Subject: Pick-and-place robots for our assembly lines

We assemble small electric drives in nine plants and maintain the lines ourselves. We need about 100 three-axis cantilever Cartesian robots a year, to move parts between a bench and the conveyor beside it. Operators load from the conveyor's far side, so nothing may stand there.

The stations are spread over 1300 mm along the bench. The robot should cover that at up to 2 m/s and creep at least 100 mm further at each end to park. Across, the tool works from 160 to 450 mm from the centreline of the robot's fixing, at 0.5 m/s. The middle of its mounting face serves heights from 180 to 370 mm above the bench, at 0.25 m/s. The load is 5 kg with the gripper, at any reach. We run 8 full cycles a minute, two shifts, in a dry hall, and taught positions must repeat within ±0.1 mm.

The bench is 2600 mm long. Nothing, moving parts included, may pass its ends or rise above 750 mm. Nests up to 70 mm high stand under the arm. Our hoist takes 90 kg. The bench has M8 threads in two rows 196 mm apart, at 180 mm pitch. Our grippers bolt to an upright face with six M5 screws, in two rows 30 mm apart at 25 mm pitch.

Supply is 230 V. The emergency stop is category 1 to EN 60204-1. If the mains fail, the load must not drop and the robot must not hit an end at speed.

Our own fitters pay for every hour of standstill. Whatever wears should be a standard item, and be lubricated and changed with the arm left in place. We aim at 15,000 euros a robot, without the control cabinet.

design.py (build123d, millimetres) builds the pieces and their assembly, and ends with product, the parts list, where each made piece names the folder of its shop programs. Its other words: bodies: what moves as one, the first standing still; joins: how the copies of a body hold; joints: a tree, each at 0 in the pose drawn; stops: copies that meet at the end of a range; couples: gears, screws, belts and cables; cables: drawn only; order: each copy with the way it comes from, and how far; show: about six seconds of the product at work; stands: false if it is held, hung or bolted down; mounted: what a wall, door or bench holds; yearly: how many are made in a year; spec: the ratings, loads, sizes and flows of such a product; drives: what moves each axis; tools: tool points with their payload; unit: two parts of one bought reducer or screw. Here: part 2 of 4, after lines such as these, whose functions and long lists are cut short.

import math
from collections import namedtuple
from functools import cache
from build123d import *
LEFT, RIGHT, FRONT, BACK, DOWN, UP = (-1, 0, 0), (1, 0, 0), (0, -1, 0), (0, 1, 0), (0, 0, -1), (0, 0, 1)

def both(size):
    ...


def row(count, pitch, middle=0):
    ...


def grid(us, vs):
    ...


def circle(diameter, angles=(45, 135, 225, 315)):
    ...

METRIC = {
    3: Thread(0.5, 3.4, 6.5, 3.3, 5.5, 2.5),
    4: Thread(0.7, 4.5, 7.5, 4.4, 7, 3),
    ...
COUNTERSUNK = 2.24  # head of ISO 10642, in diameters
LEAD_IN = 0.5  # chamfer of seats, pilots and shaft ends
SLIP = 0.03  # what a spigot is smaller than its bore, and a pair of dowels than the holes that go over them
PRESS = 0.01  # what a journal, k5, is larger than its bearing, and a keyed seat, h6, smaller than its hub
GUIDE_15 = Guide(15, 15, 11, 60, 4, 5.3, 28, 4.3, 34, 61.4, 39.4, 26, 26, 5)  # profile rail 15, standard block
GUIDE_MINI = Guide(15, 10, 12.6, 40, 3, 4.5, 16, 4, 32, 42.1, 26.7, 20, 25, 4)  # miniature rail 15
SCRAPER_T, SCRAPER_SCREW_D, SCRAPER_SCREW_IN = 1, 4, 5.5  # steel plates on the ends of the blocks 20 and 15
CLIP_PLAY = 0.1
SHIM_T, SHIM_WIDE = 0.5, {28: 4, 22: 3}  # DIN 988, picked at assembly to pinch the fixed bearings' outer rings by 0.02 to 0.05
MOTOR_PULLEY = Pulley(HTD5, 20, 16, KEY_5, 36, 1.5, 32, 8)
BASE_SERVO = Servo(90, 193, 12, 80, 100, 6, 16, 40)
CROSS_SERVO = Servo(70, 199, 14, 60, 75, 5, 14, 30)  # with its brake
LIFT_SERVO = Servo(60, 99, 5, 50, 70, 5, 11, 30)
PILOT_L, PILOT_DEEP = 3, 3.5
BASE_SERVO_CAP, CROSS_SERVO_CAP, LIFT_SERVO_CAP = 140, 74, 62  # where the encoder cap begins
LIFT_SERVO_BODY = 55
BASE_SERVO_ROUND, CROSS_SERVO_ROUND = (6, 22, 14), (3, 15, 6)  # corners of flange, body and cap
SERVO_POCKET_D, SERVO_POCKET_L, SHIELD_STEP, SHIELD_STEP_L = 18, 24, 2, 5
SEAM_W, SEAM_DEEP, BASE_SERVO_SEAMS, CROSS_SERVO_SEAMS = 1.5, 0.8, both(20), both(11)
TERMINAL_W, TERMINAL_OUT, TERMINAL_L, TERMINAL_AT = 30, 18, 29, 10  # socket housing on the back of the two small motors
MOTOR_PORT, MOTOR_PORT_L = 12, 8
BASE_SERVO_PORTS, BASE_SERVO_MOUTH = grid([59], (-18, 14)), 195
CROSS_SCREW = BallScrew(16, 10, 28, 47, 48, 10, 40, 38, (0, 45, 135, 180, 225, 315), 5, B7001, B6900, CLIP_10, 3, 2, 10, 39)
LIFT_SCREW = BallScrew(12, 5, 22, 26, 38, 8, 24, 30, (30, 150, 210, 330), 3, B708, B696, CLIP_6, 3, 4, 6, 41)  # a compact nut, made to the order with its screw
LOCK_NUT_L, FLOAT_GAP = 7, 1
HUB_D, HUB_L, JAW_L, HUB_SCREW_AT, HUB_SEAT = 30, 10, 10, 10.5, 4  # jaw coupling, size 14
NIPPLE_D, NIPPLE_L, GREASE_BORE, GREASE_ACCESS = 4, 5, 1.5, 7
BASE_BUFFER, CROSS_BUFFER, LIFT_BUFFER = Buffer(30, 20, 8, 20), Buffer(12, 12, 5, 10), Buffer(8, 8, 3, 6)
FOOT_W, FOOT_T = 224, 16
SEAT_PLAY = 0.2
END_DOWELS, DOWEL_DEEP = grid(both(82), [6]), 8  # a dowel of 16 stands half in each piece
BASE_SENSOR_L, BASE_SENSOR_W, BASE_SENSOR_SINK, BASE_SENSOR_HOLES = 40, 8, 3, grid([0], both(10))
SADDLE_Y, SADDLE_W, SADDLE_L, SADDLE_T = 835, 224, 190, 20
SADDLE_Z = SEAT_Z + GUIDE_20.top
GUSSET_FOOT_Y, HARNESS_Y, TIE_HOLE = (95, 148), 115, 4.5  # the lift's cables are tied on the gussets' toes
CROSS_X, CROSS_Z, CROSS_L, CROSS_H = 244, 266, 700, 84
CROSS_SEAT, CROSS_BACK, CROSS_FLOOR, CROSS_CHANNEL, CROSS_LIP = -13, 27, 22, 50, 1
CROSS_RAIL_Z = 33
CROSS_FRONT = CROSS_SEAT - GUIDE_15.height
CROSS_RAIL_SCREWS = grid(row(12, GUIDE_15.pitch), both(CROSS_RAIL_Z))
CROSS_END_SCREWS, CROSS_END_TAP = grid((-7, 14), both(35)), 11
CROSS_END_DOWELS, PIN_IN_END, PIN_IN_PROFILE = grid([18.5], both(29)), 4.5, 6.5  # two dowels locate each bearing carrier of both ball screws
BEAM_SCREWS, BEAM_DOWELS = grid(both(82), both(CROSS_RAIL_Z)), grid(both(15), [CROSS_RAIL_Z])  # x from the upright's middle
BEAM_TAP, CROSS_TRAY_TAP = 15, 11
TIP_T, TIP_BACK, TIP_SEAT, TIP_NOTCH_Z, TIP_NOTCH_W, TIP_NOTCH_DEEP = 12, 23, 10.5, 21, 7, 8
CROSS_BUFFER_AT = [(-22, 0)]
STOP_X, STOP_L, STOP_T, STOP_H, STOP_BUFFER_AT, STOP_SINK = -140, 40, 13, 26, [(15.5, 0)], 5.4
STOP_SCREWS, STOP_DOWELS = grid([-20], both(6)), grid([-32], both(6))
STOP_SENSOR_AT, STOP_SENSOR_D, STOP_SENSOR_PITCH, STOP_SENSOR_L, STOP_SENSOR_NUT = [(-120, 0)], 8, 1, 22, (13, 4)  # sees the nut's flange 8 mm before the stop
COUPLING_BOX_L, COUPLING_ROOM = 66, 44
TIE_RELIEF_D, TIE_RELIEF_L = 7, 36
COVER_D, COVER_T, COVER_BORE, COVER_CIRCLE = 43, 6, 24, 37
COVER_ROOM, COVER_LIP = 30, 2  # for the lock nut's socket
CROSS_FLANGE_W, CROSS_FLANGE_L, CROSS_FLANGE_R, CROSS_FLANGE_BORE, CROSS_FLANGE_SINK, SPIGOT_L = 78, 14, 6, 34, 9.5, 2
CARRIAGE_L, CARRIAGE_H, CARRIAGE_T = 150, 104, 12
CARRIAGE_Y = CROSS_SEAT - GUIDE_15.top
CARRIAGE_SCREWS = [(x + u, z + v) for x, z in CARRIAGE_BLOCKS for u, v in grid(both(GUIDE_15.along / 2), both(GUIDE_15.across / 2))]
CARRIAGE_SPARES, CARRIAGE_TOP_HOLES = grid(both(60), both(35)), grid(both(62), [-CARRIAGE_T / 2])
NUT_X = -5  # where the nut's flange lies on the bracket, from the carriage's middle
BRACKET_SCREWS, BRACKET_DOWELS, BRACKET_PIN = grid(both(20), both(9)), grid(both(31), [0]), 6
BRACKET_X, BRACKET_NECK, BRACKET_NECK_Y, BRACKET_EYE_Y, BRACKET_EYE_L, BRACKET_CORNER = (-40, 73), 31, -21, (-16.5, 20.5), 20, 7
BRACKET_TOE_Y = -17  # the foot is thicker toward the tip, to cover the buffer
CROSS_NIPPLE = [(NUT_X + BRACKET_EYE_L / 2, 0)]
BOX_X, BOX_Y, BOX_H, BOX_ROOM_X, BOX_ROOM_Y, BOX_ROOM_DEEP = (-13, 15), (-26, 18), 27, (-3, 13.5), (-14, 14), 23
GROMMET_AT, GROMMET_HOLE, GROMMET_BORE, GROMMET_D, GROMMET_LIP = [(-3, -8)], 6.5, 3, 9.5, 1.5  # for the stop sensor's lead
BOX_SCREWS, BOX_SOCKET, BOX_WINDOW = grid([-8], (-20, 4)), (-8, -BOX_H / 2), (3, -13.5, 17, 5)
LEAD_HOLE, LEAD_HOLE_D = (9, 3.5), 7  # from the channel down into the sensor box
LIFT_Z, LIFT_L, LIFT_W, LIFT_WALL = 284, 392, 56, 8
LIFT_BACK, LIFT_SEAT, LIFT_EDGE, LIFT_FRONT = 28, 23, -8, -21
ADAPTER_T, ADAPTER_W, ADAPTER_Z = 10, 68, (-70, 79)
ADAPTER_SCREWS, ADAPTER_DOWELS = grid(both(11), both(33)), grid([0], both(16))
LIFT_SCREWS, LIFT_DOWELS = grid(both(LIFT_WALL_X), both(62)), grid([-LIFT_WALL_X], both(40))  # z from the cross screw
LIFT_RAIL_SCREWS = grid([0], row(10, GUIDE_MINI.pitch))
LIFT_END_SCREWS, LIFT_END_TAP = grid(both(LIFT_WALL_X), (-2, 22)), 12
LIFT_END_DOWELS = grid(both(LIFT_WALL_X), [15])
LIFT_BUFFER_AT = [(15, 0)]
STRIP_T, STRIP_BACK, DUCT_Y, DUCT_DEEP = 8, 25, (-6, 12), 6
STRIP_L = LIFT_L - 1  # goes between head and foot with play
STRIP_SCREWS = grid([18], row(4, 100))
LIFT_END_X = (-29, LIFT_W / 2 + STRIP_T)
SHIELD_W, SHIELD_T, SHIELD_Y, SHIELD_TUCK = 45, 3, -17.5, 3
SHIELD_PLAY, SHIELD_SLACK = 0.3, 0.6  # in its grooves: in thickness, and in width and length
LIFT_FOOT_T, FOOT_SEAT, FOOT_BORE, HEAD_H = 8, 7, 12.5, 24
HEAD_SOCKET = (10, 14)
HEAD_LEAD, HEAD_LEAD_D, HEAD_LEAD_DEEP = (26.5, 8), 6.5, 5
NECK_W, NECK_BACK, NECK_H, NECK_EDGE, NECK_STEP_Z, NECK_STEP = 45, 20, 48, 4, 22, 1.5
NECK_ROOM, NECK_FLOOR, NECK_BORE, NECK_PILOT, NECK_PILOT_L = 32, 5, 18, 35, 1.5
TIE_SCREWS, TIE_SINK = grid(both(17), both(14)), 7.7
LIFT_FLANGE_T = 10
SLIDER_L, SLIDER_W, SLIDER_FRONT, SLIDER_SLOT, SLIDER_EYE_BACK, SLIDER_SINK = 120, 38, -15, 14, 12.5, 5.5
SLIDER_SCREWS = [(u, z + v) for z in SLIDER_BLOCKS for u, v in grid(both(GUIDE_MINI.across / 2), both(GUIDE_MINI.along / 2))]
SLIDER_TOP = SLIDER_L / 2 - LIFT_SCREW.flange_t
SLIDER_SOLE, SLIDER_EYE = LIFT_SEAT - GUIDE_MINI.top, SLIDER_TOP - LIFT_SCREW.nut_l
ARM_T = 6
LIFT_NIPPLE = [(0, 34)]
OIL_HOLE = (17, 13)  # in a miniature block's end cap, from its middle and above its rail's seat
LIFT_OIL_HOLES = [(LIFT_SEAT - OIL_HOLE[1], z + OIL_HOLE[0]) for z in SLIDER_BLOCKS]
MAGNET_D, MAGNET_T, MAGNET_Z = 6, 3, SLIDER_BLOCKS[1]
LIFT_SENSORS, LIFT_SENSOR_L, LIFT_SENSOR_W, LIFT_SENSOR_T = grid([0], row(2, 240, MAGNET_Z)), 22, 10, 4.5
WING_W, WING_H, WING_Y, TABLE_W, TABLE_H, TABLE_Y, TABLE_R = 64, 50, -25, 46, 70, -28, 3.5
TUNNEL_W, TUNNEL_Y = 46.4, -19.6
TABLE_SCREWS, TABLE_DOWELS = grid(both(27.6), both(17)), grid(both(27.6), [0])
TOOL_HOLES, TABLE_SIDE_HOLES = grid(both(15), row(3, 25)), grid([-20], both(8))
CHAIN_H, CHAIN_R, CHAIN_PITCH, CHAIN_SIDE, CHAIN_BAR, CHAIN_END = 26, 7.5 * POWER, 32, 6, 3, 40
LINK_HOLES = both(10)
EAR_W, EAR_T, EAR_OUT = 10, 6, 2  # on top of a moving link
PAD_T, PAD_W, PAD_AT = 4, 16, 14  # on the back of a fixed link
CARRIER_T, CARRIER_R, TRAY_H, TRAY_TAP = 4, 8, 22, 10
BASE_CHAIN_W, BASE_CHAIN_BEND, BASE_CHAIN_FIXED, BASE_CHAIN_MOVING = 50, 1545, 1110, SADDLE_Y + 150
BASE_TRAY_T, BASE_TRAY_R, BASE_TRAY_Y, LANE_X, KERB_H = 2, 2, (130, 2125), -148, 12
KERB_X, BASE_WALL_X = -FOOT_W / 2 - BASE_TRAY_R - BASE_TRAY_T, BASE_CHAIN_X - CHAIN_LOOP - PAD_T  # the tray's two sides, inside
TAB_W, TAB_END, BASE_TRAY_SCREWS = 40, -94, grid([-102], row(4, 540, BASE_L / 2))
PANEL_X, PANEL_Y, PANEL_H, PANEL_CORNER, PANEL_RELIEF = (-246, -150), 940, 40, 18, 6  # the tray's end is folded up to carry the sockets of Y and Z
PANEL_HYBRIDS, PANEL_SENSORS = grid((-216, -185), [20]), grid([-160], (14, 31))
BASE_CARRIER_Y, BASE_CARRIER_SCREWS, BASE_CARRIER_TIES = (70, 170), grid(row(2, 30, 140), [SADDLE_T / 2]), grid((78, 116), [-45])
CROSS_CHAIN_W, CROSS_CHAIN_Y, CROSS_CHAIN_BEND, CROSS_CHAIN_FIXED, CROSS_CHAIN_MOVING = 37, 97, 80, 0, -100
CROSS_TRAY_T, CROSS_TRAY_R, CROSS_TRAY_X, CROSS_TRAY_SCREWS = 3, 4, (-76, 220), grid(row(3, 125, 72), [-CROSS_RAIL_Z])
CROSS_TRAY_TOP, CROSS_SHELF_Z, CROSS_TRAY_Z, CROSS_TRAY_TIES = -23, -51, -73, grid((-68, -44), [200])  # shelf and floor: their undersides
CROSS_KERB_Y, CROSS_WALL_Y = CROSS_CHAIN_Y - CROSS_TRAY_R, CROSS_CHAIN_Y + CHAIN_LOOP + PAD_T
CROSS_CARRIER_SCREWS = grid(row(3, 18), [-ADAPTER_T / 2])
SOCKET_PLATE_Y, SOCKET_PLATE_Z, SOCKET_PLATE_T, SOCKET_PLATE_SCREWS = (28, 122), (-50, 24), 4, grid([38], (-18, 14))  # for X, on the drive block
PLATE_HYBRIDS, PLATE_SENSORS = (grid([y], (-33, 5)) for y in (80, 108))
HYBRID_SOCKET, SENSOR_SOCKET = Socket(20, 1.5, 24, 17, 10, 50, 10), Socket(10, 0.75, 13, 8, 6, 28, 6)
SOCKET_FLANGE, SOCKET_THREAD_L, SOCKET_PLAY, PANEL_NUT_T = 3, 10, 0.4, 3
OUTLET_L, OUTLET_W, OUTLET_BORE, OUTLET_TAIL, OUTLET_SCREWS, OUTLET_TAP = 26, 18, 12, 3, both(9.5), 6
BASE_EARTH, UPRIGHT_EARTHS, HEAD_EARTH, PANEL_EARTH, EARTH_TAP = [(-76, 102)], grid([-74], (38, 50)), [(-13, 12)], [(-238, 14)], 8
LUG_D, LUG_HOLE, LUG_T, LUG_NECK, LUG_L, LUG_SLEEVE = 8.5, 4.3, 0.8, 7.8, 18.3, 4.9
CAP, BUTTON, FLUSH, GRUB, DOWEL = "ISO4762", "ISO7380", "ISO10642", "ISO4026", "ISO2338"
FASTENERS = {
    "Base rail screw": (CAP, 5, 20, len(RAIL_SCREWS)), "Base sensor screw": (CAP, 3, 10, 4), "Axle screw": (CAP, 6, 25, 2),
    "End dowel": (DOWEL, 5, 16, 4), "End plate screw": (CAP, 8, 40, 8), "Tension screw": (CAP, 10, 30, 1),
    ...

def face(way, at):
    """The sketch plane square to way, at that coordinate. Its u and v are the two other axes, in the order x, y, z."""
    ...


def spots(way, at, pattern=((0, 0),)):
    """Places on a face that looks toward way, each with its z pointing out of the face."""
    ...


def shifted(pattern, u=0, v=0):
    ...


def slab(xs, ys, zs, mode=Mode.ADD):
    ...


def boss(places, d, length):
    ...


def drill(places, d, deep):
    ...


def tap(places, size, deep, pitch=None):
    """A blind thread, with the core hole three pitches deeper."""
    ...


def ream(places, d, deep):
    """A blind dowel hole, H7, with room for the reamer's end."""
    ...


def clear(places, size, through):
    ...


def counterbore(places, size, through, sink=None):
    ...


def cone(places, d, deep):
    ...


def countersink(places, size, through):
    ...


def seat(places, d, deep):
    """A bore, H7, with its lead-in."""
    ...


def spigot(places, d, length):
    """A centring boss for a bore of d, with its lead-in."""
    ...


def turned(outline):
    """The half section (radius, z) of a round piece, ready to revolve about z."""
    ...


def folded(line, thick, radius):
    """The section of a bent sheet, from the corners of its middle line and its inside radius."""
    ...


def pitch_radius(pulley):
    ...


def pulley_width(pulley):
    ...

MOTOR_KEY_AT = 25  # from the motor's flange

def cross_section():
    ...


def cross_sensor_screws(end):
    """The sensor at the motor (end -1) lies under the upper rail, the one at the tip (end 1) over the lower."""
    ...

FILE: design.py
def make_cross_profile():
    wall = (CROSS_H - CROSS_CHANNEL) / 2
    with BuildPart() as profile:
        extrude(face(RIGHT, 0) * cross_section(), amount=CROSS_L / 2, both=True)
        slab(both(CROSS_L / 2), (CROSS_SEAT - CROSS_LIP, CROSS_SEAT), both(CROSS_RAIL_Z + (GUIDE_15.width + SEAT_PLAY) / 2), Mode.SUBTRACT)  # rail seats
        tap(spots(FRONT, CROSS_SEAT, CROSS_RAIL_SCREWS), GUIDE_15.screw, 12)
        tap(spots(LEFT, -CROSS_L / 2, CROSS_END_SCREWS) + spots(RIGHT, CROSS_L / 2, CROSS_END_SCREWS), 5, CROSS_END_TAP)
        drill(spots(LEFT, -CROSS_L / 2, CROSS_END_DOWELS) + spots(RIGHT, CROSS_L / 2, CROSS_END_DOWELS), 4, PIN_IN_PROFILE)  # H7
        tap(spots(BACK, CROSS_BACK, shifted(BEAM_SCREWS, -CROSS_X)), 6, BEAM_TAP)
        drill(spots(BACK, CROSS_BACK, shifted(BEAM_DOWELS, -CROSS_X)), 6 + SLIP, DOWEL_DEEP + 1)  # H7
        tap(spots(BACK, CROSS_BACK, CROSS_TRAY_SCREWS), 4, CROSS_TRAY_TAP)
        drill(spots(BACK, CROSS_BACK, shifted(STOP_SCREWS, STOP_X)), 4, CROSS_BACK - CROSS_FLOOR)
        drill(spots(BACK, CROSS_BACK, shifted(STOP_DOWELS, STOP_X)), 5 + SLIP, CROSS_BACK - CROSS_FLOOR)  # H7
        drill(spots(BACK, CROSS_BACK, CROSS_NIPPLE), GREASE_ACCESS, CROSS_BACK - CROSS_FLOOR)
        drill(spots(BACK, CROSS_BACK, STOP_SENSOR_AT), STOP_SENSOR_D, CROSS_BACK - CROSS_FLOOR)
        countersink(spots(UP, CROSS_H / 2, cross_sensor_screws(-1)) + spots(DOWN, -CROSS_H / 2, cross_sensor_screws(1)), 3, wall)
        drill(spots(DOWN, -CROSS_H / 2, shifted([LEAD_HOLE], -CROSS_L / 2)), LEAD_HOLE_D, wall)
    return profile.part


def make_cross_end_plate():
    with BuildPart() as plate:
        slab((0, TIP_T), (CROSS_FRONT, TIP_BACK), both(CROSS_H / 2))
        chamfer(plate.edges().filter_by(Axis.X), 2)
        with BuildSketch(face(RIGHT, 0)):  # notches in line with the sensors
            with Locations(*grid([CROSS_FRONT], both(TIP_NOTCH_Z))):
                SlotOverall(2 * TIP_NOTCH_DEEP, TIP_NOTCH_W)
        extrude(amount=TIP_T, mode=Mode.SUBTRACT)
        seat(spots(LEFT, 0), CROSS_SCREW.floating.outer, TIP_SEAT)
        counterbore(spots(RIGHT, TIP_T, CROSS_END_SCREWS), 5, TIP_T)
        ream(spots(LEFT, 0, CROSS_END_DOWELS), 4 + SLIP, PIN_IN_END)
        drill(spots(LEFT, 0, CROSS_BUFFER_AT), CROSS_BUFFER.stud, TIP_T)
    return plate.part


def make_cross_stop():
    front = CROSS_FLOOR - STOP_T
    with BuildPart() as stop:
        slab((-STOP_L, 0), (front, CROSS_FLOOR), both(STOP_H / 2))
        counterbore(spots(FRONT, front, STOP_SCREWS), 4, STOP_T, STOP_SINK)
        ream(spots(BACK, CROSS_FLOOR, STOP_DOWELS), 5 - PRESS, DOWEL_DEEP)
        tap(spots(RIGHT, 0, STOP_BUFFER_AT), CROSS_BUFFER.stud, CROSS_BUFFER.stud_l + 1.5)
    return stop.part


def bearing_top(screw):
    """Where the pair of fixed bearings ends, from the profile's end toward the motor."""
    return screw.lip + 2 * screw.fixed.width


def make_coupling_housing():
    far, floor = -COUPLING_BOX_L, -bearing_top(CROSS_SCREW) - SHIM_T
    with BuildPart() as housing:
        slab((far, 0), both(CROSS_FRONT), both(CROSS_H / 2))
        seat(spots(LEFT, far), COUPLING_ROOM, floor - far)
        seat(spots(LEFT, floor), CROSS_SCREW.fixed.outer, -floor - CROSS_SCREW.lip)
        drill(spots(RIGHT, 0), COVER_BORE, CROSS_SCREW.lip)
        countersink(spots(RIGHT, 0, circle(COVER_CIRCLE)), 3, -floor)
        clear(spots(RIGHT, 0, CROSS_END_SCREWS), 5, COUPLING_BOX_L)
        ream(spots(RIGHT, 0, CROSS_END_DOWELS), 4 + SLIP, PIN_IN_END)
        drill(spots(LEFT, far, CROSS_END_SCREWS), TIE_RELIEF_D, TIE_RELIEF_L)
        tap(spots(DOWN, -CROSS_H / 2, BOX_SCREWS), 3, 7.5)
        drill(spots(BACK, -CROSS_FRONT, [(HUB_L / 2 - CROSS_SCREW.end_at, HUB_SCREW_AT)]), 7, -CROSS_FRONT)  # reaches the hub's screw
    return housing.part


def make_cross_motor_flange():
    with BuildPart() as flange:
        with BuildSketch(face(LEFT, 0)):
            RectangleRounded(CROSS_FLANGE_W, CROSS_H, CROSS_FLANGE_R)
        extrude(amount=CROSS_FLANGE_L, dir=LEFT)
        spigot(spots(RIGHT, 0), COUPLING_ROOM, SPIGOT_L)
        drill(spots(RIGHT, SPIGOT_L), CROSS_FLANGE_BORE, SPIGOT_L + CROSS_FLANGE_L)
        seat(spots(LEFT, -CROSS_FLANGE_L), CROSS_SERVO.pilot, PILOT_DEEP)
        counterbore(spots(LEFT, -CROSS_FLANGE_L, CROSS_END_SCREWS), 5, CROSS_FLANGE_L, CROSS_FLANGE_SINK)
        drill(spots(RIGHT, 0, circle(CROSS_SERVO.circle)), CROSS_SERVO.screw, CROSS_FLANGE_L)
    return flange.part


def make_bearing_cover():  # clamps the outer rings of the cross screw's fixed bearings
    with BuildPart() as cover:
        boss(spots(UP, 0), COVER_D, COVER_T)
        chamfer(cover.edges().filter_by(GeomType.CIRCLE).sort_by(Axis.Z)[-1], LEAD_IN)
        drill(spots(UP, COVER_T), COVER_BORE, COVER_T)
        drill(spots(UP, COVER_T), COVER_ROOM, COVER_T - COVER_LIP)
        drill(spots(UP, COVER_T, circle(COVER_CIRCLE)), 3, COVER_T)
    return cover.part


def spacer_sizes(screw):
    """Outside, bore and length of the ring between the inner rings and the lock nut."""
    return round(1.4 * screw.fixed.bore), screw.fixed.bore + 0.1, screw.spacer


def spacer_ring(screw):
    outside, bore, length = spacer_sizes(screw)
    with BuildPart() as ring:
        boss(spots(UP, 0), outside, length)
        drill(spots(UP, length), bore, length)
    return ring.part


def make_cross_spacer():
    return spacer_ring(CROSS_SCREW)


def make_lift_spacer():
    return spacer_ring(LIFT_SCREW)


def make_sensor_box():
    x, z, length, width = BOX_WINDOW
    with BuildPart() as box:
        slab(BOX_X, BOX_Y, (-BOX_H, 0))
        with BuildSketch():
            with Locations((BOX_ROOM_X[0], BOX_ROOM_Y[0])):
                RectangleRounded(BOX_ROOM_X[1] - BOX_ROOM_X[0], BOX_ROOM_Y[1] - BOX_ROOM_Y[0], 4.5, align=Align.MIN)
        extrude(amount=-BOX_ROOM_DEEP, mode=Mode.SUBTRACT)
        with BuildSketch(face(FRONT, BOX_Y[0])):
            with Locations((x, z)):
                SlotOverall(length, width, rotation=90)
        extrude(amount=-BOX_Y[0], dir=BACK, mode=Mode.SUBTRACT)
        drill(spots(LEFT, BOX_X[0], [BOX_SOCKET]), OUTLET_BORE, -BOX_X[0] + 2)
        tap(spots(LEFT, BOX_X[0], shifted(grid([0], OUTLET_SCREWS), *BOX_SOCKET)), 3, OUTLET_TAP)
        drill(spots(RIGHT, BOX_X[1], GROMMET_AT), GROMMET_HOLE, BOX_X[1] - BOX_ROOM_X[1])
        counterbore(spots(DOWN, -BOX_H, BOX_SCREWS), 3, BOX_H)
    return box.part


def make_cross_carriage():
    with BuildPart() as carriage:
        slab(both(CARRIAGE_L / 2), (-CARRIAGE_T, 0), both(CARRIAGE_H / 2))
        counterbore(spots(FRONT, -CARRIAGE_T, CARRIAGE_SCREWS), GUIDE_15.screw, CARRIAGE_T)
        counterbore(spots(FRONT, -CARRIAGE_T, BRACKET_SCREWS), 5, CARRIAGE_T)
        drill(spots(FRONT, -CARRIAGE_T, ADAPTER_SCREWS), 5, CARRIAGE_T)
        drill(spots(FRONT, -CARRIAGE_T, CARRIAGE_SPARES), 6, CARRIAGE_T)
        ream(spots(FRONT, -CARRIAGE_T, ADAPTER_DOWELS), 5 - 2 * PRESS, 7)
        ream(spots(BACK, 0, BRACKET_DOWELS), 5 + SLIP, BRACKET_PIN + 1)
        tap(spots(UP, CARRIAGE_H / 2, CARRIAGE_TOP_HOLES), 5, 8)
    return carriage.part


def nut_screws(screw):
    return circle(screw.circle, screw.angles)


def make_nut_bracket():  # its long foot meets the buffer at the tip
    eye = (NUT_X, NUT_X + BRACKET_EYE_L)
    with BuildPart() as bracket:
        slab(eye, BRACKET_EYE_Y, both(CROSS_SCREW.flange / 2))
        chamfer(bracket.edges().filter_by(Axis.X).group_by(Axis.Y)[-1], BRACKET_CORNER)
        slab(eye, (BRACKET_TOE_Y, BRACKET_EYE_Y[0]), both(BRACKET_NECK / 2))
        slab((NUT_X, BRACKET_X[1]), (BRACKET_NECK_Y, BRACKET_TOE_Y), both(BRACKET_NECK / 2))
        slab(BRACKET_X, (CARRIAGE_Y, BRACKET_NECK_Y), both(BRACKET_NECK / 2))
        seat(spots(LEFT, NUT_X), CROSS_SCREW.nut, BRACKET_EYE_L)
        tap(spots(LEFT, NUT_X, [(y, z) for z, y in nut_screws(CROSS_SCREW)]), CROSS_SCREW.screw, 12)
        tap(spots(FRONT, CARRIAGE_Y, BRACKET_SCREWS), 5, 11)
        ream(spots(FRONT, CARRIAGE_Y, BRACKET_DOWELS), 5 - PRESS, BRACKET_PIN)
        drill(spots(BACK, BRACKET_EYE_Y[1], CROSS_NIPPLE), NIPPLE_D, BRACKET_EYE_Y[1])
    return bracket.part


# ======== Lift axis
def make_lift_adapter():
    with BuildPart() as adapter:
        with BuildSketch(face(FRONT, 0)) as outline:
            Rectangle(ADAPTER_W, CARRIAGE_H)
            with Locations((0, ADAPTER_Z[0])):
                Rectangle(LIFT_W, ADAPTER_Z[1] - ADAPTER_Z[0], align=(Align.CENTER, Align.MIN))
            fillet([v for v in outline.vertices() if abs(v.X) < ADAPTER_W / 2 - 1 and abs(v.Y) < CARRIAGE_H / 2 + 1], 5.5)
        extrude(amount=ADAPTER_T)
        counterbore(spots(FRONT, -ADAPTER_T, ADAPTER_SCREWS), 5, ADAPTER_T)
        clear(spots(BACK, 0, LIFT_SCREWS), 4, ADAPTER_T)
        ream(spots(BACK, 0, ADAPTER_DOWELS), 5 + SLIP, 6)
        ream(spots(FRONT, -ADAPTER_T, LIFT_DOWELS), 4, 6)
        tap(spots(UP, ADAPTER_Z[1], CROSS_CARRIER_SCREWS), 4, 10)
    return adapter.part


def lift_section():
    with BuildSketch() as section:
        with Locations((0, LIFT_EDGE)):
            Rectangle(LIFT_W, LIFT_BACK - LIFT_EDGE, align=(Align.CENTER, Align.MIN))
            Rectangle(LIFT_W - 2 * LIFT_WALL, LIFT_SEAT - LIFT_EDGE - 1, align=(Align.CENTER, Align.MIN), mode=Mode.SUBTRACT)
    return section.sketch


def make_lift_profile():
    with BuildPart() as profile:
        extrude(lift_section(), amount=LIFT_L / 2, both=True)
        slab(both((GUIDE_MINI.width + SEAT_PLAY) / 2), (0, LIFT_SEAT), both(LIFT_L / 2), Mode.SUBTRACT)  # rail seat
        drill(spots(BACK, LIFT_BACK, LIFT_RAIL_SCREWS), GUIDE_MINI.screw, LIFT_BACK - LIFT_SEAT)
        tap(spots(UP, LIFT_L / 2, LIFT_END_SCREWS) + spots(DOWN, -LIFT_L / 2, LIFT_END_SCREWS), 4, LIFT_END_TAP)
        drill(spots(UP, LIFT_L / 2, LIFT_END_DOWELS) + spots(DOWN, -LIFT_L / 2, LIFT_END_DOWELS), 3, PIN_IN_PROFILE)  # H7
        tap(spots(BACK, LIFT_BACK, shifted(LIFT_SCREWS, v=CROSS_Z - LIFT_Z)), 4, 12)
        ream(spots(BACK, LIFT_BACK, shifted(LIFT_DOWELS, v=CROSS_Z - LIFT_Z)), 4 + SLIP, 7)
        drill(spots(RIGHT, LIFT_W / 2, STRIP_SCREWS + LIFT_SENSORS), 3, LIFT_WALL)
        drill(spots(LEFT, -LIFT_W / 2, LIFT_NIPPLE + LIFT_OIL_HOLES), GREASE_ACCESS, LIFT_WALL)
    return profile.part


def strip_section():
    with BuildSketch() as section:
        with Locations((0, LIFT_EDGE)):
            Rectangle(STRIP_T, STRIP_BACK - LIFT_EDGE, align=Align.MIN)
        chamfer(section.vertices().group_by(Axis.X)[-1], 1.5)
        with Locations((0, DUCT_Y[0])):  # duct for the sensors and their leads
            Rectangle(DUCT_DEEP, DUCT_Y[1] - DUCT_Y[0], align=Align.MIN, mode=Mode.SUBTRACT)
    return section.sketch


def make_sensor_strip():
    with BuildPart() as strip:
        extrude(strip_section(), amount=STRIP_L / 2, both=True)
        counterbore(spots(RIGHT, STRIP_T, STRIP_SCREWS), 3, STRIP_T)
    return strip.part


def make_lift_cover():
    with BuildPart() as cover:
        with BuildSketch():
            with Locations((0, SHIELD_Y)):
                SlotOverall(SHIELD_W, SHIELD_T)
        extrude(amount=LIFT_L / 2 + SHIELD_TUCK, both=True)
    return cover.part


def cover_slot():
    """The groove in head and foot that holds the cover's end."""
    with BuildSketch() as slot:
        with Locations((0, SHIELD_Y)):
            SlotOverall(SHIELD_W + SHIELD_SLACK, SHIELD_T + SHIELD_PLAY)
    return slot.sketch


def make_lift_foot():
    left, right = LIFT_END_X
    with BuildPart() as foot:
        with BuildSketch():
            Polygon((left, LIFT_BACK), (left, LIFT_EDGE), (-SHIELD_W / 2 - 2, LIFT_FRONT), (right - 2, LIFT_FRONT), (right, LIFT_FRONT + 2), (right, LIFT_BACK), align=None)
        extrude(amount=-LIFT_FOOT_T)
        extrude(cover_slot(), amount=-SHIELD_TUCK, mode=Mode.SUBTRACT)
        seat(spots(UP, 0), LIFT_SCREW.floating.outer, FOOT_SEAT)
        drill(spots(UP, 0), FOOT_BORE, LIFT_FOOT_T)
        counterbore(spots(DOWN, -LIFT_FOOT_T, LIFT_END_SCREWS), 4, LIFT_FOOT_T)
        ream(spots(UP, 0, LIFT_END_DOWELS), 3 + SLIP, PIN_IN_END)
        drill(spots(UP, 0, LIFT_BUFFER_AT), LIFT_BUFFER.stud, LIFT_FOOT_T)
    return foot.part

def make_lift_head():
    with BuildPart() as head:
        slab(LIFT_END_X, (LIFT_FRONT, LIFT_BACK), (0, HEAD_H))
        chamfer(head.edges().filter_by(Axis.Z), 2)
        extrude(cover_slot(), amount=SHIELD_TUCK + SHIELD_SLACK, mode=Mode.SUBTRACT)
        seat(spots(UP, HEAD_H), LIFT_SCREW.fixed.outer, HEAD_H - LIFT_SCREW.lip)
        drill(spots(DOWN, 0), NECK_BORE, LIFT_SCREW.lip)
        counterbore(spots(UP, HEAD_H, LIFT_END_SCREWS), 4, HEAD_H)
        ream(spots(DOWN, 0, LIFT_END_DOWELS), 3 + SLIP, PIN_IN_END)
        tap(spots(UP, HEAD_H, TIE_SCREWS), 4, 12)
        tap(spots(BACK, LIFT_BACK, HEAD_EARTH), 4, EARTH_TAP)
        tap(spots(DOWN, 0, LIFT_BUFFER_AT), LIFT_BUFFER.stud, 7.5)
        with BuildSketch():  # the sensor leads come from the strip's duct to the socket
            with Locations(*shifted([HEAD_LEAD], 2)):
                SlotCenterToCenter(4, HEAD_LEAD_D + 1)
        extrude(amount=HEAD_LEAD_DEEP, mode=Mode.SUBTRACT)
        drill(spots(DOWN, 0, [HEAD_LEAD]), HEAD_LEAD_D, HEAD_SOCKET[1])
        drill(spots(RIGHT, LIFT_END_X[1], [HEAD_SOCKET]), OUTLET_BORE, 13.5)
        tap(spots(RIGHT, LIFT_END_X[1], shifted(grid(OUTLET_SCREWS, [0]), *HEAD_SOCKET)), 3, OUTLET_TAP)
    return head.part


def make_lift_neck():
    nose = HEAD_H - bearing_top(LIFT_SCREW) - SHIM_T
    with BuildPart() as neck:
        slab(both(NECK_W / 2), (LIFT_FRONT, NECK_BACK), (0, NECK_H))
        chamfer(neck.edges().filter_by(Axis.Z), NECK_EDGE)
        slab(both(NECK_W / 2), (LIFT_FRONT, LIFT_FRONT + NECK_STEP), (NECK_STEP_Z, NECK_H), Mode.SUBTRACT)
        spigot(spots(DOWN, 0), LIFT_SCREW.fixed.outer, nose)  # clamps the bearings' outer rings
        spigot(spots(UP, NECK_H), NECK_PILOT, NECK_PILOT_L)
        drill(spots(UP, NECK_H + NECK_PILOT_L), NECK_ROOM, NECK_H + NECK_PILOT_L - NECK_FLOOR)
        drill(spots(UP, NECK_FLOOR), NECK_BORE, NECK_FLOOR + nose)
        clear(spots(UP, NECK_H, TIE_SCREWS), 4, NECK_H)
        drill(spots(BACK, NECK_BACK, [(HUB_SCREW_AT, LIFT_SCREW.end_at - HUB_L / 2 - HEAD_H)]), 7, NECK_BACK)  # reaches the hub's screw
    return neck.part


def make_lift_motor_flange():
    with BuildPart() as flange:
        with BuildSketch():
            RectangleRounded(LIFT_SERVO.side, LIFT_SERVO.side, 3)
            Circle(NECK_ROOM / 2, mode=Mode.SUBTRACT)
        extrude(amount=LIFT_FLANGE_T)
        seat(spots(DOWN, 0), NECK_PILOT, NECK_PILOT_L + LEAD_IN)
        seat(spots(UP, LIFT_FLANGE_T), LIFT_SERVO.pilot, PILOT_DEEP)
        counterbore(spots(UP, LIFT_FLANGE_T, TIE_SCREWS), 4, LIFT_FLANGE_T, TIE_SINK)
        drill(spots(UP, LIFT_FLANGE_T, circle(LIFT_SERVO.circle)), LIFT_SERVO.screw, LIFT_FLANGE_T)
    return flange.part


def make_lift_slider():
    sole, eye = SLIDER_SOLE, SLIDER_EYE
    with BuildPart() as slider:
        slab(both(SLIDER_W / 2), (SLIDER_FRONT, sole), (-SLIDER_L / 2, eye))
        slab(both(SLIDER_W / 2), (SLIDER_FRONT, SLIDER_EYE_BACK), (eye, SLIDER_TOP))
        slab(both(WING_W / 2), (SLIDER_FRONT, SLIDER_FRONT + ARM_T), both(WING_H / 2))  # arms that reach out through the slots
        fillet([e for e in slider.edges().filter_by(Axis.Y) if abs(e.length - ARM_T) < 0.1 and abs(e.center().X) < WING_W / 2 - 1], TABLE_R + 1)
        slab(both(SLIDER_SLOT / 2), (-SLIDER_SLOT / 2, sole), (-SLIDER_L / 2, eye), Mode.SUBTRACT)  # way for the ball screw
        seat(spots(UP, SLIDER_TOP), LIFT_SCREW.nut, LIFT_SCREW.nut_l + 4.5)
        tap(spots(UP, SLIDER_TOP, nut_screws(LIFT_SCREW)), LIFT_SCREW.screw, 9.5)
        counterbore(spots(FRONT, SLIDER_FRONT, SLIDER_SCREWS), GUIDE_MINI.screw, sole - SLIDER_FRONT, SLIDER_SINK)
        drill(spots(FRONT, SLIDER_FRONT, TABLE_SCREWS), 3, ARM_T)
        drill(spots(FRONT, SLIDER_FRONT, TABLE_DOWELS), 3 - 2 * PRESS, ARM_T)
        drill(spots(RIGHT, SLIDER_W / 2, [(0, MAGNET_Z)]), MAGNET_D + 0.1, MAGNET_T)
        drill(spots(LEFT, -SLIDER_W / 2, LIFT_NIPPLE), NIPPLE_D, SLIDER_W / 2)
    return slider.part


def make_tool_table():
    with BuildPart() as table:
        with BuildSketch(face(FRONT, SLIDER_FRONT)) as wings:
            Rectangle(WING_W, WING_H)
            Rectangle(TABLE_W, TABLE_H)
            fillet([v for v in wings.vertices() if abs(v.X) < WING_W / 2 - 1 and abs(v.Y) < TABLE_H / 2 - 1], TABLE_R)
        extrude(amount=SLIDER_FRONT - WING_Y)
        slab(both(TABLE_W / 2), (TABLE_Y, WING_Y), both(TABLE_H / 2))
        slab(both(TUNNEL_W / 2), (TUNNEL_Y, SLIDER_FRONT), both(TABLE_H / 2), Mode.SUBTRACT)  # the cover passes here
        drill(spots(FRONT, TABLE_Y, TOOL_HOLES), 5, TUNNEL_Y - TABLE_Y)
        counterbore(spots(FRONT, WING_Y, TABLE_SCREWS), 3, SLIDER_FRONT - WING_Y)
        drill(spots(FRONT, WING_Y, TABLE_DOWELS), 3 + SLIP, SLIDER_FRONT - WING_Y)
        tap(spots(RIGHT, WING_W / 2, TABLE_SIDE_HOLES), 3, 5)
    return table.part


# ======== Trays, carriers and the socket plate
BASE_PAD_SCREWS = shifted(grid(LINK_HOLES, [PAD_AT]), BASE_CHAIN_FIXED, BASE_TRAY_T)
BASE_EAR_SCREWS = shifted(grid(LINK_HOLES, [BASE_CHAIN_W + EAR_W / 2]), BASE_CHAIN_MOVING - SADDLE_Y, BASE_TRAY_T - SADDLE_Z)
CROSS_PAD_SCREWS = shifted(grid(LINK_HOLES, [PAD_AT]), CROSS_CHAIN_FIXED, CROSS_TRAY_Z + CROSS_TRAY_T)
CROSS_EAR_SCREWS = shifted(grid(LINK_HOLES, [CROSS_CHAIN_W + EAR_W / 2]), CROSS_CHAIN_MOVING, CROSS_TRAY_Z + CROSS_TRAY_T - ADAPTER_Z[1])
PANEL_HOLES = ((PANEL_HYBRIDS, HYBRID_SOCKET.thread + SOCKET_PLAY), (PANEL_SENSORS, SENSOR_SOCKET.thread + SOCKET_PLAY), (PANEL_EARTH, METRIC[4].clear))


def base_tray_edge():
    """The floor's free edge: a lane for the moving run alone, which widens behind the sockets to take the whole loop."""
    root = PANEL_Y + PANEL_RELIEF
    return [(LANE_X, BASE_TRAY_Y[0]), (LANE_X, root), (PANEL_X[0], root), (BASE_WALL_X + PAD_T, BASE_CHAIN_FIXED - CHAIN_END / 2)]


def make_base_tray():  # lies on the bench, with four tabs on the base's foot
    t, r, (start, end), edge = BASE_TRAY_T, BASE_TRAY_R, BASE_TRAY_Y, base_tray_edge()
    wall, kerb, panel, floor, tab = BASE_WALL_X - t / 2, KERB_X + t / 2, PANEL_Y + t / 2, t / 2, FOOT_T + t / 2
    with BuildPart() as tray:
        extrude(face(FRONT, start) * folded([(wall, TRAY_H), (wall, floor), (kerb, floor), (kerb, KERB_H)], t, r), amount=end - start, dir=BACK)
        with BuildSketch():
            Polygon(*edge, (wall - t, edge[-1][1]), (wall - t, start), align=None)
        extrude(amount=TRAY_H, mode=Mode.SUBTRACT)
        slab((wall - t, wall + t), (BASE_CHAIN_FIXED + CHAIN_END / 2, end), (KERB_H, TRAY_H), Mode.SUBTRACT)  # the far wall is high only at the fixed link
        for _, y in BASE_TRAY_SCREWS:
            extrude(face(FRONT, y - TAB_W / 2) * folded([(kerb, KERB_H), (kerb, tab), (TAB_END, tab)], t, r), amount=TAB_W, dir=BACK)
        extrude(face(RIGHT, PANEL_X[0]) * folded([(panel, PANEL_H), (panel, floor), (PANEL_Y + PANEL_RELIEF, floor)], t, r), amount=PANEL_X[1] - PANEL_X[0], dir=RIGHT)
        chamfer(tray.edges().filter_by(Axis.Y).group_by(Axis.Z)[-1].sort_by(Axis.X)[0], PANEL_CORNER)
        for places, d in PANEL_HOLES:
            drill(spots(FRONT, PANEL_Y, places), d, t)
        clear(spots(DOWN, FOOT_T, BASE_TRAY_SCREWS), 4, t)
        clear(spots(RIGHT, BASE_WALL_X, BASE_PAD_SCREWS), 3, t)
    return tray.part


def cross_tray_line():
    """The middle of the sheet: down the beam's back, over a shelf, down to the floor and up the far wall."""
    half = CROSS_TRAY_T / 2
    back, kerb, wall, shelf, floor = CROSS_BACK + half, CROSS_KERB_Y - half, CROSS_WALL_Y + half, CROSS_SHELF_Z + half, CROSS_TRAY_Z + half
    return [(back, CROSS_TRAY_TOP), (back, shelf), (kerb, shelf), (kerb, floor), (wall, floor), (wall, CROSS_TRAY_Z + TRAY_H)]


def make_cross_tray():
    t, (start, end) = CROSS_TRAY_T, CROSS_TRAY_X
    with BuildPart() as tray:
        extrude(face(RIGHT, start) * folded(cross_tray_line(), t, CROSS_TRAY_R), amount=end - start, dir=RIGHT)
        clear(spots(FRONT, CROSS_BACK, CROSS_TRAY_SCREWS), 4, t)
        clear(spots(FRONT, CROSS_WALL_Y, CROSS_PAD_SCREWS), 3, t)
        drill(spots(DOWN, CROSS_TRAY_Z, CROSS_TRAY_TIES), TIE_HOLE, t)
    return tray.part


def flat_plate(us, vs):
    with BuildSketch() as outline:
        with Locations((us[0], vs[0])):
            RectangleRounded(us[1] - us[0], vs[1] - vs[0], 4, align=Align.MIN)
    return outline.sketch


def make_base_carrier():  # hangs on the saddle's left side; the origin is that side's lower front corner
    with BuildPart() as carrier:
        extrude(flat_plate(BASE_CARRIER_Y, (BASE_EAR_SCREWS[0][1] - EAR_W, SADDLE_T)), amount=CARRIER_T)
        fillet(carrier.edges().group_by(Axis.Z)[0], 1)  # a cable passes close to the outer edge
        clear(spots(DOWN, 0, BASE_CARRIER_SCREWS), 5, CARRIER_T)
        drill(spots(DOWN, 0, BASE_EAR_SCREWS), 3, CARRIER_T)
        drill(spots(DOWN, 0, BASE_CARRIER_TIES), TIE_HOLE, CARRIER_T)
    return carrier.part


ADAPTER_Y = CARRIAGE_Y - CARRIAGE_T  # the adapter's back, from the cross screw
CROSS_CARRIER_DROP = EAR_W - CROSS_EAR_SCREWS[0][1]
CROSS_CARRIER_WEB = CROSS_CHAIN_Y - EAR_OUT - CARRIER_T - ADAPTER_Y  # the web's front; it clears the gussets


def cross_carrier_plan(end):
    """The skewed arm that reaches over the beam, as far as end."""
    near, far = both(LIFT_W / 2), row(2, CHAIN_END, CROSS_CHAIN_MOVING)
    start, web = 0.5 - ADAPTER_T, CROSS_CARRIER_WEB
    return [(near[0], start), (near[1], start), (near[1], 0), (far[1], web - 20), (far[1], end), (far[0], end), (far[0], web - 35), (near[0], 0)]


def make_cross_carrier():  # origin: the middle of the adapter's upper back edge
    t, web = CARRIER_T, CROSS_CARRIER_WEB
    root = web - 2 * CARRIER_R
    with BuildPart() as carrier:
        with BuildSketch():
            Polygon(*cross_carrier_plan(root), align=None)
        extrude(amount=t)
        bend = folded([(root, t / 2), (web + t / 2, t / 2), (web + t / 2, -CROSS_CARRIER_DROP)], t, CARRIER_R)
        extrude(face(RIGHT, CROSS_CHAIN_MOVING - CHAIN_END / 2) * bend, amount=CHAIN_END, dir=RIGHT)
        clear(spots(UP, t, CROSS_CARRIER_SCREWS), 4, t)
        drill(spots(FRONT, web, CROSS_EAR_SCREWS), 3, t)
    return carrier.part


def make_socket_plate():
    with BuildPart() as plate:
        extrude(flat_plate(SOCKET_PLATE_Y, SOCKET_PLATE_Z), amount=SOCKET_PLATE_T)
        clear(spots(DOWN, 0, SOCKET_PLATE_SCREWS), 5, SOCKET_PLATE_T)
        drill(spots(DOWN, 0, PLATE_HYBRIDS), HYBRID_SOCKET.thread + SOCKET_PLAY, SOCKET_PLATE_T)
        drill(spots(DOWN, 0, PLATE_SENSORS), SENSOR_SOCKET.thread + SOCKET_PLAY, SOCKET_PLATE_T)
    return plate.part


# ======== Bought parts
@cache
def make_fastener(standard, d, length):
    r, size = d / 2, METRIC[d]
    tip = [(0, -length), (0.76 * r, -length), (r, 0.24 * r - length)]
    outline, top, key = {
        CAP: (tip + [(r, 0), (size.head / 2, 0), (size.head / 2, 0.9 * d), (size.head / 2 - 0.08 * d, d), (0, d)], d, size.key),
        BUTTON: (tip + [(r, 0), (1.9 * r, 0), (1.9 * r, 0.08 * d), (1.72 * r, 0.22 * d), (0.8 * r, 0.55 * d), (0, 0.55 * d)], 0.55 * d, 0.625 * d),
        FLUSH: (tip + [(r, (1 - COUNTERSUNK) * r), (COUNTERSUNK * r, 0), (0, 0)], 0, 0.625 * d),
        GRUB: (tip + [(r, 0), (0, 0)], 0, r),
        DOWEL: ([(0, 0), (r - LEAD_IN, 0), (r, LEAD_IN), (r, length - LEAD_IN), (r - LEAD_IN, length), (0, length)], length, 0),
    }[standard]
    with BuildPart() as piece:
        revolve(turned(outline), Axis.Z)
        if key:
            with BuildSketch(face(UP, top)):
                RegularPolygon(key / 2, 6, major_radius=False)
            extrude(amount=-0.55 * d if standard == CAP else -0.44 * d, mode=Mode.SUBTRACT)
    return piece.part


def fastener(job):
    return make_fastener(*FASTENERS[job][:3])


@cache
def make_ring(outside, bore, thick):
    with BuildPart() as ring:
        boss(spots(UP, 0), outside, thick)
        drill(spots(UP, thick), bore, thick)
    return ring.part


def make_magnet():
    with BuildPart() as magnet:
        boss(spots(UP, 0), MAGNET_D, MAGNET_T)
        chamfer(magnet.edges().filter_by(GeomType.CIRCLE), 0.15)
    return magnet.part


def race(bearing):
    return bearing.bore + 0.32 * (bearing.outer - bearing.bore)


@cache
def bearing_ring(fitting, other, width):
    """Its corners are rounded off on the diameter that fits."""
    r, edge, c = fitting / 2, other / 2, math.copysign(0.3, other - fitting)
    with BuildPart() as ring:
        revolve(turned([(edge, 0), (r + c, 0), (r, abs(c)), (r, width - abs(c)), (r + c, width), (edge, width)]), Axis.Z)
    return ring.part


def make_inner_ring(bearing):
    return bearing_ring(bearing.bore, race(bearing), bearing.width)


def make_outer_ring(bearing):
    return bearing_ring(bearing.outer, race(bearing) + 0.6, bearing.width)


@cache
def make_circlip(clip):
    """Sprung into its groove, in a bore or on a shaft."""
    side = -1 if clip.groove > clip.seat else 1
    edge = clip.groove + 2 * side * clip.wide
    with BuildPart() as ring:
        with BuildSketch():
            Circle(max(edge, clip.groove) / 2)
            Circle(min(edge, clip.groove) / 2, mode=Mode.SUBTRACT)
            Rectangle(clip.seat / 7, 2 * clip.seat, align=(Align.CENTER, Align.MAX), mode=Mode.SUBTRACT)
            with Locations(*circle((edge + clip.groove) / 2, row(2, 30, -90))):  # for the pliers
                Circle(clip.wide / 4, mode=Mode.SUBTRACT)
        extrude(amount=clip.thick)
    return ring.part


def make_key(key):
    with BuildPart() as piece:
        with BuildSketch():
            SlotOverall(key.length, key.width)
        extrude(amount=key.height)
    return piece.part


def rail_section(guide, play=0):
    w, waist, h = guide.width / 2 + play, guide.waist / 2 + play, guide.height
    with BuildSketch() as section:
        Polygon((0, 0), (w, 0), (w, 0.45 * h), (waist, 0.58 * h), (waist, 0.68 * h), (w, 0.8 * h), (w, h - 0.8), (w - 0.8, h + play), (0, h + play), align=None)
        mirror(about=Plane.YZ)
    return section.sketch


@cache
def make_rail(guide, length, holes):
    size = METRIC[guide.screw]
    with BuildPart() as rail:
        extrude(face(RIGHT, 0) * rail_section(guide), amount=length / 2, both=True)
        places = spots(UP, guide.height, grid(row(holes, guide.pitch), [0]))
        drill(places, size.clear, guide.height)
        drill(places, size.bore, guide.sink)
    return rail.part


def block_holes(guide):
    return grid(both(guide.along / 2), both(guide.across / 2))


@cache
def make_block(guide, nipple=0):
    with BuildPart() as block:
        slab(both(guide.steel_l / 2), both(guide.block_w / 2), (guide.gap, guide.top))
        slab(both(guide.block_l / 2 - SCRAPER_T), both(guide.block_w / 2 - 0.5), (guide.gap, guide.top - 0.8))  # ball returns
        slab(both(guide.block_l / 2), both(guide.block_w / 2 - 1), (guide.gap, guide.top - 1.3))  # scrapers
        extrude(face(RIGHT, 0) * rail_section(guide, 0.05), amount=guide.block_l, both=True, mode=Mode.SUBTRACT)
        drill(spots(UP, guide.top, block_holes(guide)), guide.screw, guide.deep)
        if nipple:
            end = spots(RIGHT, guide.block_l / 2, [(0, (guide.height + guide.top) / 2)])
            boss(end, nipple, nipple / 2)
            boss(end, nipple / 2, nipple)
            with Locations(end[0] * Pos(0, 0, nipple)):
                Sphere(0.35 * nipple)
            screws = grid(both(guide.block_w / 2 - SCRAPER_SCREW_IN), [guide.gap + SCRAPER_SCREW_IN])
            boss(spots(RIGHT, guide.block_l / 2, screws) + spots(LEFT, -guide.block_l / 2, screws), SCRAPER_SCREW_D, SCRAPER_T)
        else:
            drill(spots(BACK, guide.block_w / 2, [OIL_HOLE]), GREASE_BORE, guide.block_w / 2)
    return block.part


def make_pulley(pulley):
    """A groove and the keyway lie along x; the hub stands above the upper flange."""
    belt, wide = pulley.belt, pulley_width(pulley)
    crown = pitch_radius(pulley) - belt.land
    half = [(crown - deep - 0.1, u + 0.1) for u, deep in belt.tooth[:-1]] + [(crown + 0.1, belt.tooth[-1][0] + 0.15)]
    with BuildPart() as wheel:
        with BuildSketch():
            Circle(crown)
            with PolarLocations(0, pulley.teeth):
                Polygon(*[(r, -u) for r, u in half], *half[::-1], align=None, mode=Mode.SUBTRACT)
        extrude(amount=wide)
        if pulley.flange:
            boss(spots(UP, 0) + spots(UP, wide - pulley.rim), pulley.flange, pulley.rim)
        if pulley.hub:
            boss(spots(UP, wide), pulley.hub, pulley.hub_l)
        seat(spots(UP, wide + pulley.hub_l) + spots(DOWN, 0), pulley.bore, wide + pulley.hub_l)
        slab((0, key_top(pulley) + 0.3), both(pulley.key.width / 2), (0, wide + pulley.hub_l), Mode.SUBTRACT)
        if pulley is MOTOR_PULLEY:
            drill(spots(RIGHT, pulley.hub / 2, [(0, wide + pulley.hub_l / 2)]), 5, pulley.hub / 2)
    return wheel.part


def key_top(pulley):
    return pulley.bore / 2 - pulley.key.sunk + pulley.key.height


def belt_point(first, second, apart, s, h):
    """The point s along the pitch line from the far side of the second pulley, and h outside that line."""
    r1, r2 = pitch_radius(first), pitch_radius(second)
    a = math.asin((r1 - r2) / apart)
    arc, run, side, s = r2 * (math.pi / 2 - a), apart * math.cos(a), math.copysign(1, s), abs(s)
    if s < arc:
        x, y = apart + (r2 + h) * math.cos(s / r2), (r2 + h) * math.sin(s / r2)
    elif s < arc + run:
        x, y = apart + (r2 + h) * math.sin(a) - (s - arc) * math.cos(a), (r2 + h) * math.cos(a) + (s - arc) * math.sin(a)
    else:
        turn = math.pi / 2 - a + (s - arc - run) / r1
        x, y = (r1 + h) * math.cos(turn), (r1 + h) * math.sin(turn)
    return x, side * y


def make_belt(first, second, apart, teeth):
    """In place round two pulleys, the first on the origin and the second along x. The long belt's two ends butt between its clamps."""
    belt = first.belt
    tooth = [(-u, deep) for u, deep in belt.tooth[::-1]] + list(belt.tooth)
    with BuildPart() as band:
        with BuildSketch():
            with BuildLine():
                r1, r2 = (pitch_radius(p) + belt.back for p in (first, second))
                a = math.asin((r1 - r2) / apart)
                (x1, y1), (x2, y2) = (r1 * math.sin(a), r1 * math.cos(a)), (apart + r2 * math.sin(a), r2 * math.cos(a))
                Line((x1, y1), (x2, y2))
                ThreePointArc((x2, y2), (apart + r2, 0), (x2, -y2))
                Line((x2, -y2), (x1, -y1))
                ThreePointArc((x1, -y1), (-r1, 0), (x1, y1))
            make_face()
            Polygon(*[belt_point(first, second, apart, (k - (teeth - 1) // 2) * belt.pitch + u, -belt.land - deep) for k in range(teeth) for u, deep in tooth],
                    align=None, mode=Mode.SUBTRACT)
        extrude(amount=belt.width / 2, both=True)
    return band.part


@cache
def make_nipple():
    with BuildPart() as nipple:
        boss(spots(DOWN, 0), NIPPLE_D, NIPPLE_L)
        drill(spots(UP, 0), GREASE_BORE, NIPPLE_L)
        cone(spots(UP, 0), 2 * GREASE_BORE, GREASE_BORE / 2)
    return nipple.part


def make_shim(screw):
    outside = screw.fixed.outer
    return make_ring(outside - 0.1, outside - 2 * SHIM_WIDE[outside], SHIM_T)


@cache
def make_earth_lug():
    with BuildPart() as lug:
        boss(spots(UP, 0), LUG_D, LUG_T)
        slab((0, LUG_NECK + 1), both(LUG_SLEEVE / 3), (0, LUG_T))
        boss(spots(RIGHT, LUG_NECK, [(0, LUG_SLEEVE / 2 - 0.3)]), LUG_SLEEVE, LUG_L - LUG_NECK)
        drill(spots(UP, LUG_T), LUG_HOLE, LUG_T)
    return lug.part


def make_grommet():
    wall = BOX_X[1] - BOX_ROOM_X[1]
    with BuildPart() as grommet:
        boss(spots(UP, 0) + spots(DOWN, -wall), GROMMET_D, GROMMET_LIP)
        fillet(grommet.edges().filter_by(GeomType.CIRCLE), 0.4 * GROMMET_LIP)
        boss(spots(DOWN, 0), GROMMET_HOLE, wall)
        drill(spots(UP, GROMMET_LIP), GROMMET_BORE, wall + 2 * GROMMET_LIP)
    return grommet.part


def make_stop_sensor():
    with BuildPart() as sensor:
        boss(spots(UP, 0), STOP_SENSOR_D, STOP_SENSOR_L)
        chamfer(sensor.edges().filter_by(GeomType.CIRCLE), LEAD_IN)
    return sensor.part


def make_buffer(buffer):
    with BuildPart() as piece:
        boss(spots(UP, 0), buffer.d, buffer.length)
        fillet(piece.edges().sort_by(Axis.Z)[-1], buffer.d / 15)
        boss(spots(DOWN, 0), buffer.stud, buffer.stud_l)
    return piece.part


def screw_marks(screw, length):
    """From the profile's end toward the motor: the tail, the circlip's seat, both ends of the thread, the lock nut and the coupling."""
    floating = -length - FLOAT_GAP
    clip = floating - screw.floating.width
    return clip - screw.clip.thick - 1.2, clip, floating, screw.lip, bearing_top(screw) + screw.spacer, screw.end_at - HUB_L


def make_ball_screw(screw, length):
    tail, clip, floating, fixed, _, hub = screw_marks(screw, length)
    with BuildPart() as shaft:
        for d, start, end in ((screw.floating.bore, tail, floating), (race(screw.floating), floating, -length), (screw.d, -length, fixed),
                              (screw.fixed.bore, fixed, hub), (screw.end, hub, screw.end_at)):
            boss(spots(UP, start), d, end - start)
        ends = shaft.edges().filter_by(GeomType.CIRCLE).sort_by(Axis.Z)
        chamfer([ends[0], ends[-1]], 0.3)
        with BuildSketch(face(UP, clip)):
            Circle(screw.d / 2)
            Circle(screw.clip.groove / 2, mode=Mode.SUBTRACT)
        extrude(amount=-screw.clip.thick - CLIP_PLAY, mode=Mode.SUBTRACT)
    return shaft.part


def make_ball_nut(screw, grease_hole):
    with BuildPart() as nut:
        with BuildSketch():
            Circle(screw.flange / 2)
            Rectangle(screw.flange, screw.flats, mode=Mode.INTERSECT)
        extrude(amount=screw.flange_t)
        spigot(spots(DOWN, 0), screw.nut, screw.nut_l)
        drill(spots(UP, screw.flange_t), screw.d + 0.1, screw.flange_t + screw.nut_l)
        clear(spots(UP, screw.flange_t, nut_screws(screw)), screw.screw, screw.flange_t)
        drill(grease_hole, GREASE_BORE, screw.nut / 2)
    return nut.part


def make_lock_nut(screw):
    outside = 1.5 * screw.fixed.bore + 4
    with BuildPart() as nut:
        with BuildSketch():
            Circle(outside / 2)
            Circle(screw.fixed.bore / 2, mode=Mode.SUBTRACT)
            with PolarLocations(outside / 2, 4):
                Rectangle(3, 3, mode=Mode.SUBTRACT)
        extrude(amount=LOCK_NUT_L)
        with BuildSketch(face(UP, LOCK_NUT_L)):  # the locking screws are turned from the end
            with Locations(*circle((outside + screw.fixed.bore) / 2)):
                RegularPolygon(1, 6, major_radius=False)
        extrude(amount=-2, mode=Mode.SUBTRACT)
    return nut.part


def jaws():
    """The two jaws of one hub."""
    with BuildSketch() as pair:
        Circle(HUB_D / 2)
        Circle(HUB_D / 2 - 7, mode=Mode.SUBTRACT)
        with PolarLocations(0, 2):
            Polygon((0, 0), *circle(4 * HUB_D, (-60, 0, 60)), align=None, mode=Mode.SUBTRACT)
    return pair.sketch


def make_hub(bore):
    screw = [(HUB_SCREW_AT, -HUB_L / 2)]
    with BuildPart() as hub:
        boss(spots(DOWN, 0), HUB_D, HUB_L)
        extrude(jaws(), amount=JAW_L - 1)
        seat(spots(DOWN, -HUB_L), bore, HUB_L)
        slab((0, HUB_D), both(0.5), (-HUB_L, 0), Mode.SUBTRACT)
        drill(spots(BACK, HUB_D / 2, screw), 6, HUB_D / 2 - HUB_SEAT)
        clear(spots(BACK, HUB_SEAT, screw), 3, HUB_SEAT)
        drill(spots(BACK, 0, screw), 3, HUB_D / 2)
    return hub.part


def make_spider():
    with BuildPart() as spider:
        with BuildSketch():
            Circle(HUB_D / 2)
            Circle(5, mode=Mode.SUBTRACT)
            for turn in (0, 90):
                add(jaws(), rotation=turn, mode=Mode.SUBTRACT)
        extrude(amount=JAW_L)
    return spider.part


def motor_section(side, corner, notch=0):
    """A square with cut corners, or with a flute at each corner for the flange's screws."""
    with BuildSketch() as section:
        Rectangle(side, side)
        chamfer(section.vertices(), corner)
        if notch:
            with Locations(*grid(both(side / 2), both(side / 2))):
                RectangleRounded(2 * notch, 2 * notch, notch / 2.5, mode=Mode.SUBTRACT)
    return section.sketch


def motor_length(side, radius, start, end):
    """A length of a motor's housing, square with round corners."""
    with BuildSketch(face(UP, start)) as section:
        RectangleRounded(side, side, radius)
    extrude(section.sketch, amount=end - start)


def motor_nose(servo):
    spigot(spots(DOWN, 0), servo.pilot, PILOT_L)
    drill(spots(DOWN, -PILOT_L), servo.shaft + 0.1, PILOT_L + servo.length / 2)


def motor_port(servo, side):
    """Where the plug enters the socket housing on a small motor's back."""
    return spots(DOWN, servo.length - TERMINAL_L, [(0, side / 2 + TERMINAL_AT)])[0]


def motor_terminal(servo, side):
    with BuildSketch(face(UP, servo.length)) as outline:
        with Locations((0, side / 2 - 4)):
            RectangleRounded(TERMINAL_W, TERMINAL_OUT + 4, 3, align=(Align.CENTER, Align.MIN))
    return outline.sketch


def make_socket_elbow():
    with BuildPart() as elbow:
        Box(25, 22, 22, align=(Align.MIN, Align.CENTER, Align.CENTER))
        fillet(elbow.edges() - elbow.edges().group_by(Axis.X)[0], 4)
        Box(4, 26, 26, align=(Align.MIN, Align.CENTER, Align.CENTER))
    return elbow.part


def make_base_motor():
    servo, half, (flange, body, cap) = BASE_SERVO, BASE_SERVO.side / 2, BASE_SERVO_ROUND
    pockets, elbows = circle(servo.circle + 6), servo.length - 20
    with BuildPart() as motor:
        motor_length(servo.side, flange, 0, servo.flange)
        motor_length(servo.side, body, servo.flange, BASE_SERVO_CAP)
        motor_length(servo.side, cap, BASE_SERVO_CAP, servo.length)
        chamfer(motor.edges().group_by(Axis.Z)[-1], 2)
        drill(spots(DOWN, servo.flange, pockets), SERVO_POCKET_D, SERVO_POCKET_L)  # behind the flange's screws
        cone(spots(DOWN, servo.flange + SERVO_POCKET_L, pockets), SERVO_POCKET_D, SERVO_POCKET_D / 3)
        for x, y in grid(BASE_SERVO_SEAMS, both(half)):  # grooves of the housing
            slab(row(2, SEAM_W, x), row(2, 2 * SEAM_DEEP, y), (servo.flange, servo.length), Mode.SUBTRACT)
        drill(spots(DOWN, 0, circle(servo.circle)), servo.screw, servo.flange)
        motor_nose(servo)
        elbow = make_socket_elbow()
        with Locations(*[(half, y, elbows) for _, y in BASE_SERVO_PORTS]):  # angled sockets for power with brake, and for the encoder
            add(elbow)
        boss(spots(DOWN, BASE_SERVO_MOUTH, BASE_SERVO_PORTS), 21, BASE_SERVO_MOUTH - elbows)
        drill(spots(UP, BASE_SERVO_MOUTH, BASE_SERVO_PORTS), MOTOR_PORT, MOTOR_PORT_L + 1)
    return motor.part


def make_cross_motor_shield():
    servo, corner = CROSS_SERVO, CROSS_SERVO_ROUND[0]
    with BuildPart() as shield:
        motor_length(servo.side - 2 * SHIELD_STEP, corner, 0, SHIELD_STEP_L)
        motor_length(servo.side, corner, SHIELD_STEP_L, servo.flange)
        clear(spots(UP, servo.flange, circle(servo.circle)), servo.screw, servo.flange)
        motor_nose(servo)
    return shield.part


def make_cross_motor():
    servo, (_, body, cap) = CROSS_SERVO, CROSS_SERVO_ROUND
    with BuildPart() as motor:
        motor_length(servo.side, body, servo.flange, CROSS_SERVO_CAP)
        motor_length(servo.side, cap, CROSS_SERVO_CAP, servo.length)
        chamfer(motor.edges().group_by(Axis.Z)[-1], 2)
        for x, y in grid(both(servo.side / 2), CROSS_SERVO_SEAMS):  # grooves of the housing
            slab(row(2, 2 * SEAM_DEEP, x), row(2, SEAM_W, y), (servo.flange, servo.length), Mode.SUBTRACT)
        drill(spots(UP, servo.length, circle(servo.circle)), METRIC[servo.screw].bore, servo.length)  # for the screws and their key
        drill(spots(DOWN, 0), servo.shaft + 0.1, servo.length / 2)
        extrude(motor_terminal(servo, servo.side), amount=-TERMINAL_L)
        drill([motor_port(servo, servo.side)], MOTOR_PORT, MOTOR_PORT_L + 1)
    return motor.part


def make_lift_motor():
    servo = LIFT_SERVO
    with BuildPart() as motor:
        extrude(motor_section(servo.side, 2), amount=servo.flange)
        extrude(motor_section(LIFT_SERVO_BODY - 2, 3, 7), amount=LIFT_SERVO_CAP)
        extrude(face(UP, LIFT_SERVO_CAP) * motor_section(LIFT_SERVO_BODY, 3, 7.5), amount=servo.length - LIFT_SERVO_CAP)
        clear(spots(UP, servo.flange, circle(servo.circle)), servo.screw, servo.flange)
        motor_nose(servo)
        extrude(motor_terminal(servo, LIFT_SERVO_BODY), amount=-TERMINAL_L)
        drill([motor_port(servo, LIFT_SERVO_BODY)], MOTOR_PORT, MOTOR_PORT_L + 1)
    return motor.part


def make_rotor(servo, key=None):
    with BuildPart() as rotor:
        boss(spots(UP, -servo.shaft_l), servo.shaft, servo.shaft_l + servo.length / 2)
        chamfer(rotor.edges().filter_by(GeomType.CIRCLE), LEAD_IN)
        if key:
            with BuildSketch(face(RIGHT, servo.shaft / 2 - key.sunk)):
                with Locations((0, -MOTOR_KEY_AT)):
                    SlotOverall(key.length, key.width, rotation=90)
            extrude(amount=key.sunk, mode=Mode.SUBTRACT)
    return rotor.part


def make_base_sensor():
    with BuildPart() as sensor:
        slab(both(BASE_SENSOR_W / 2), both(BASE_SENSOR_L / 2), (0, BASE_SENSOR_W))
        counterbore(spots(UP, BASE_SENSOR_W, BASE_SENSOR_HOLES), 3, BASE_SENSOR_W, BASE_SENSOR_SINK)
    return sensor.part
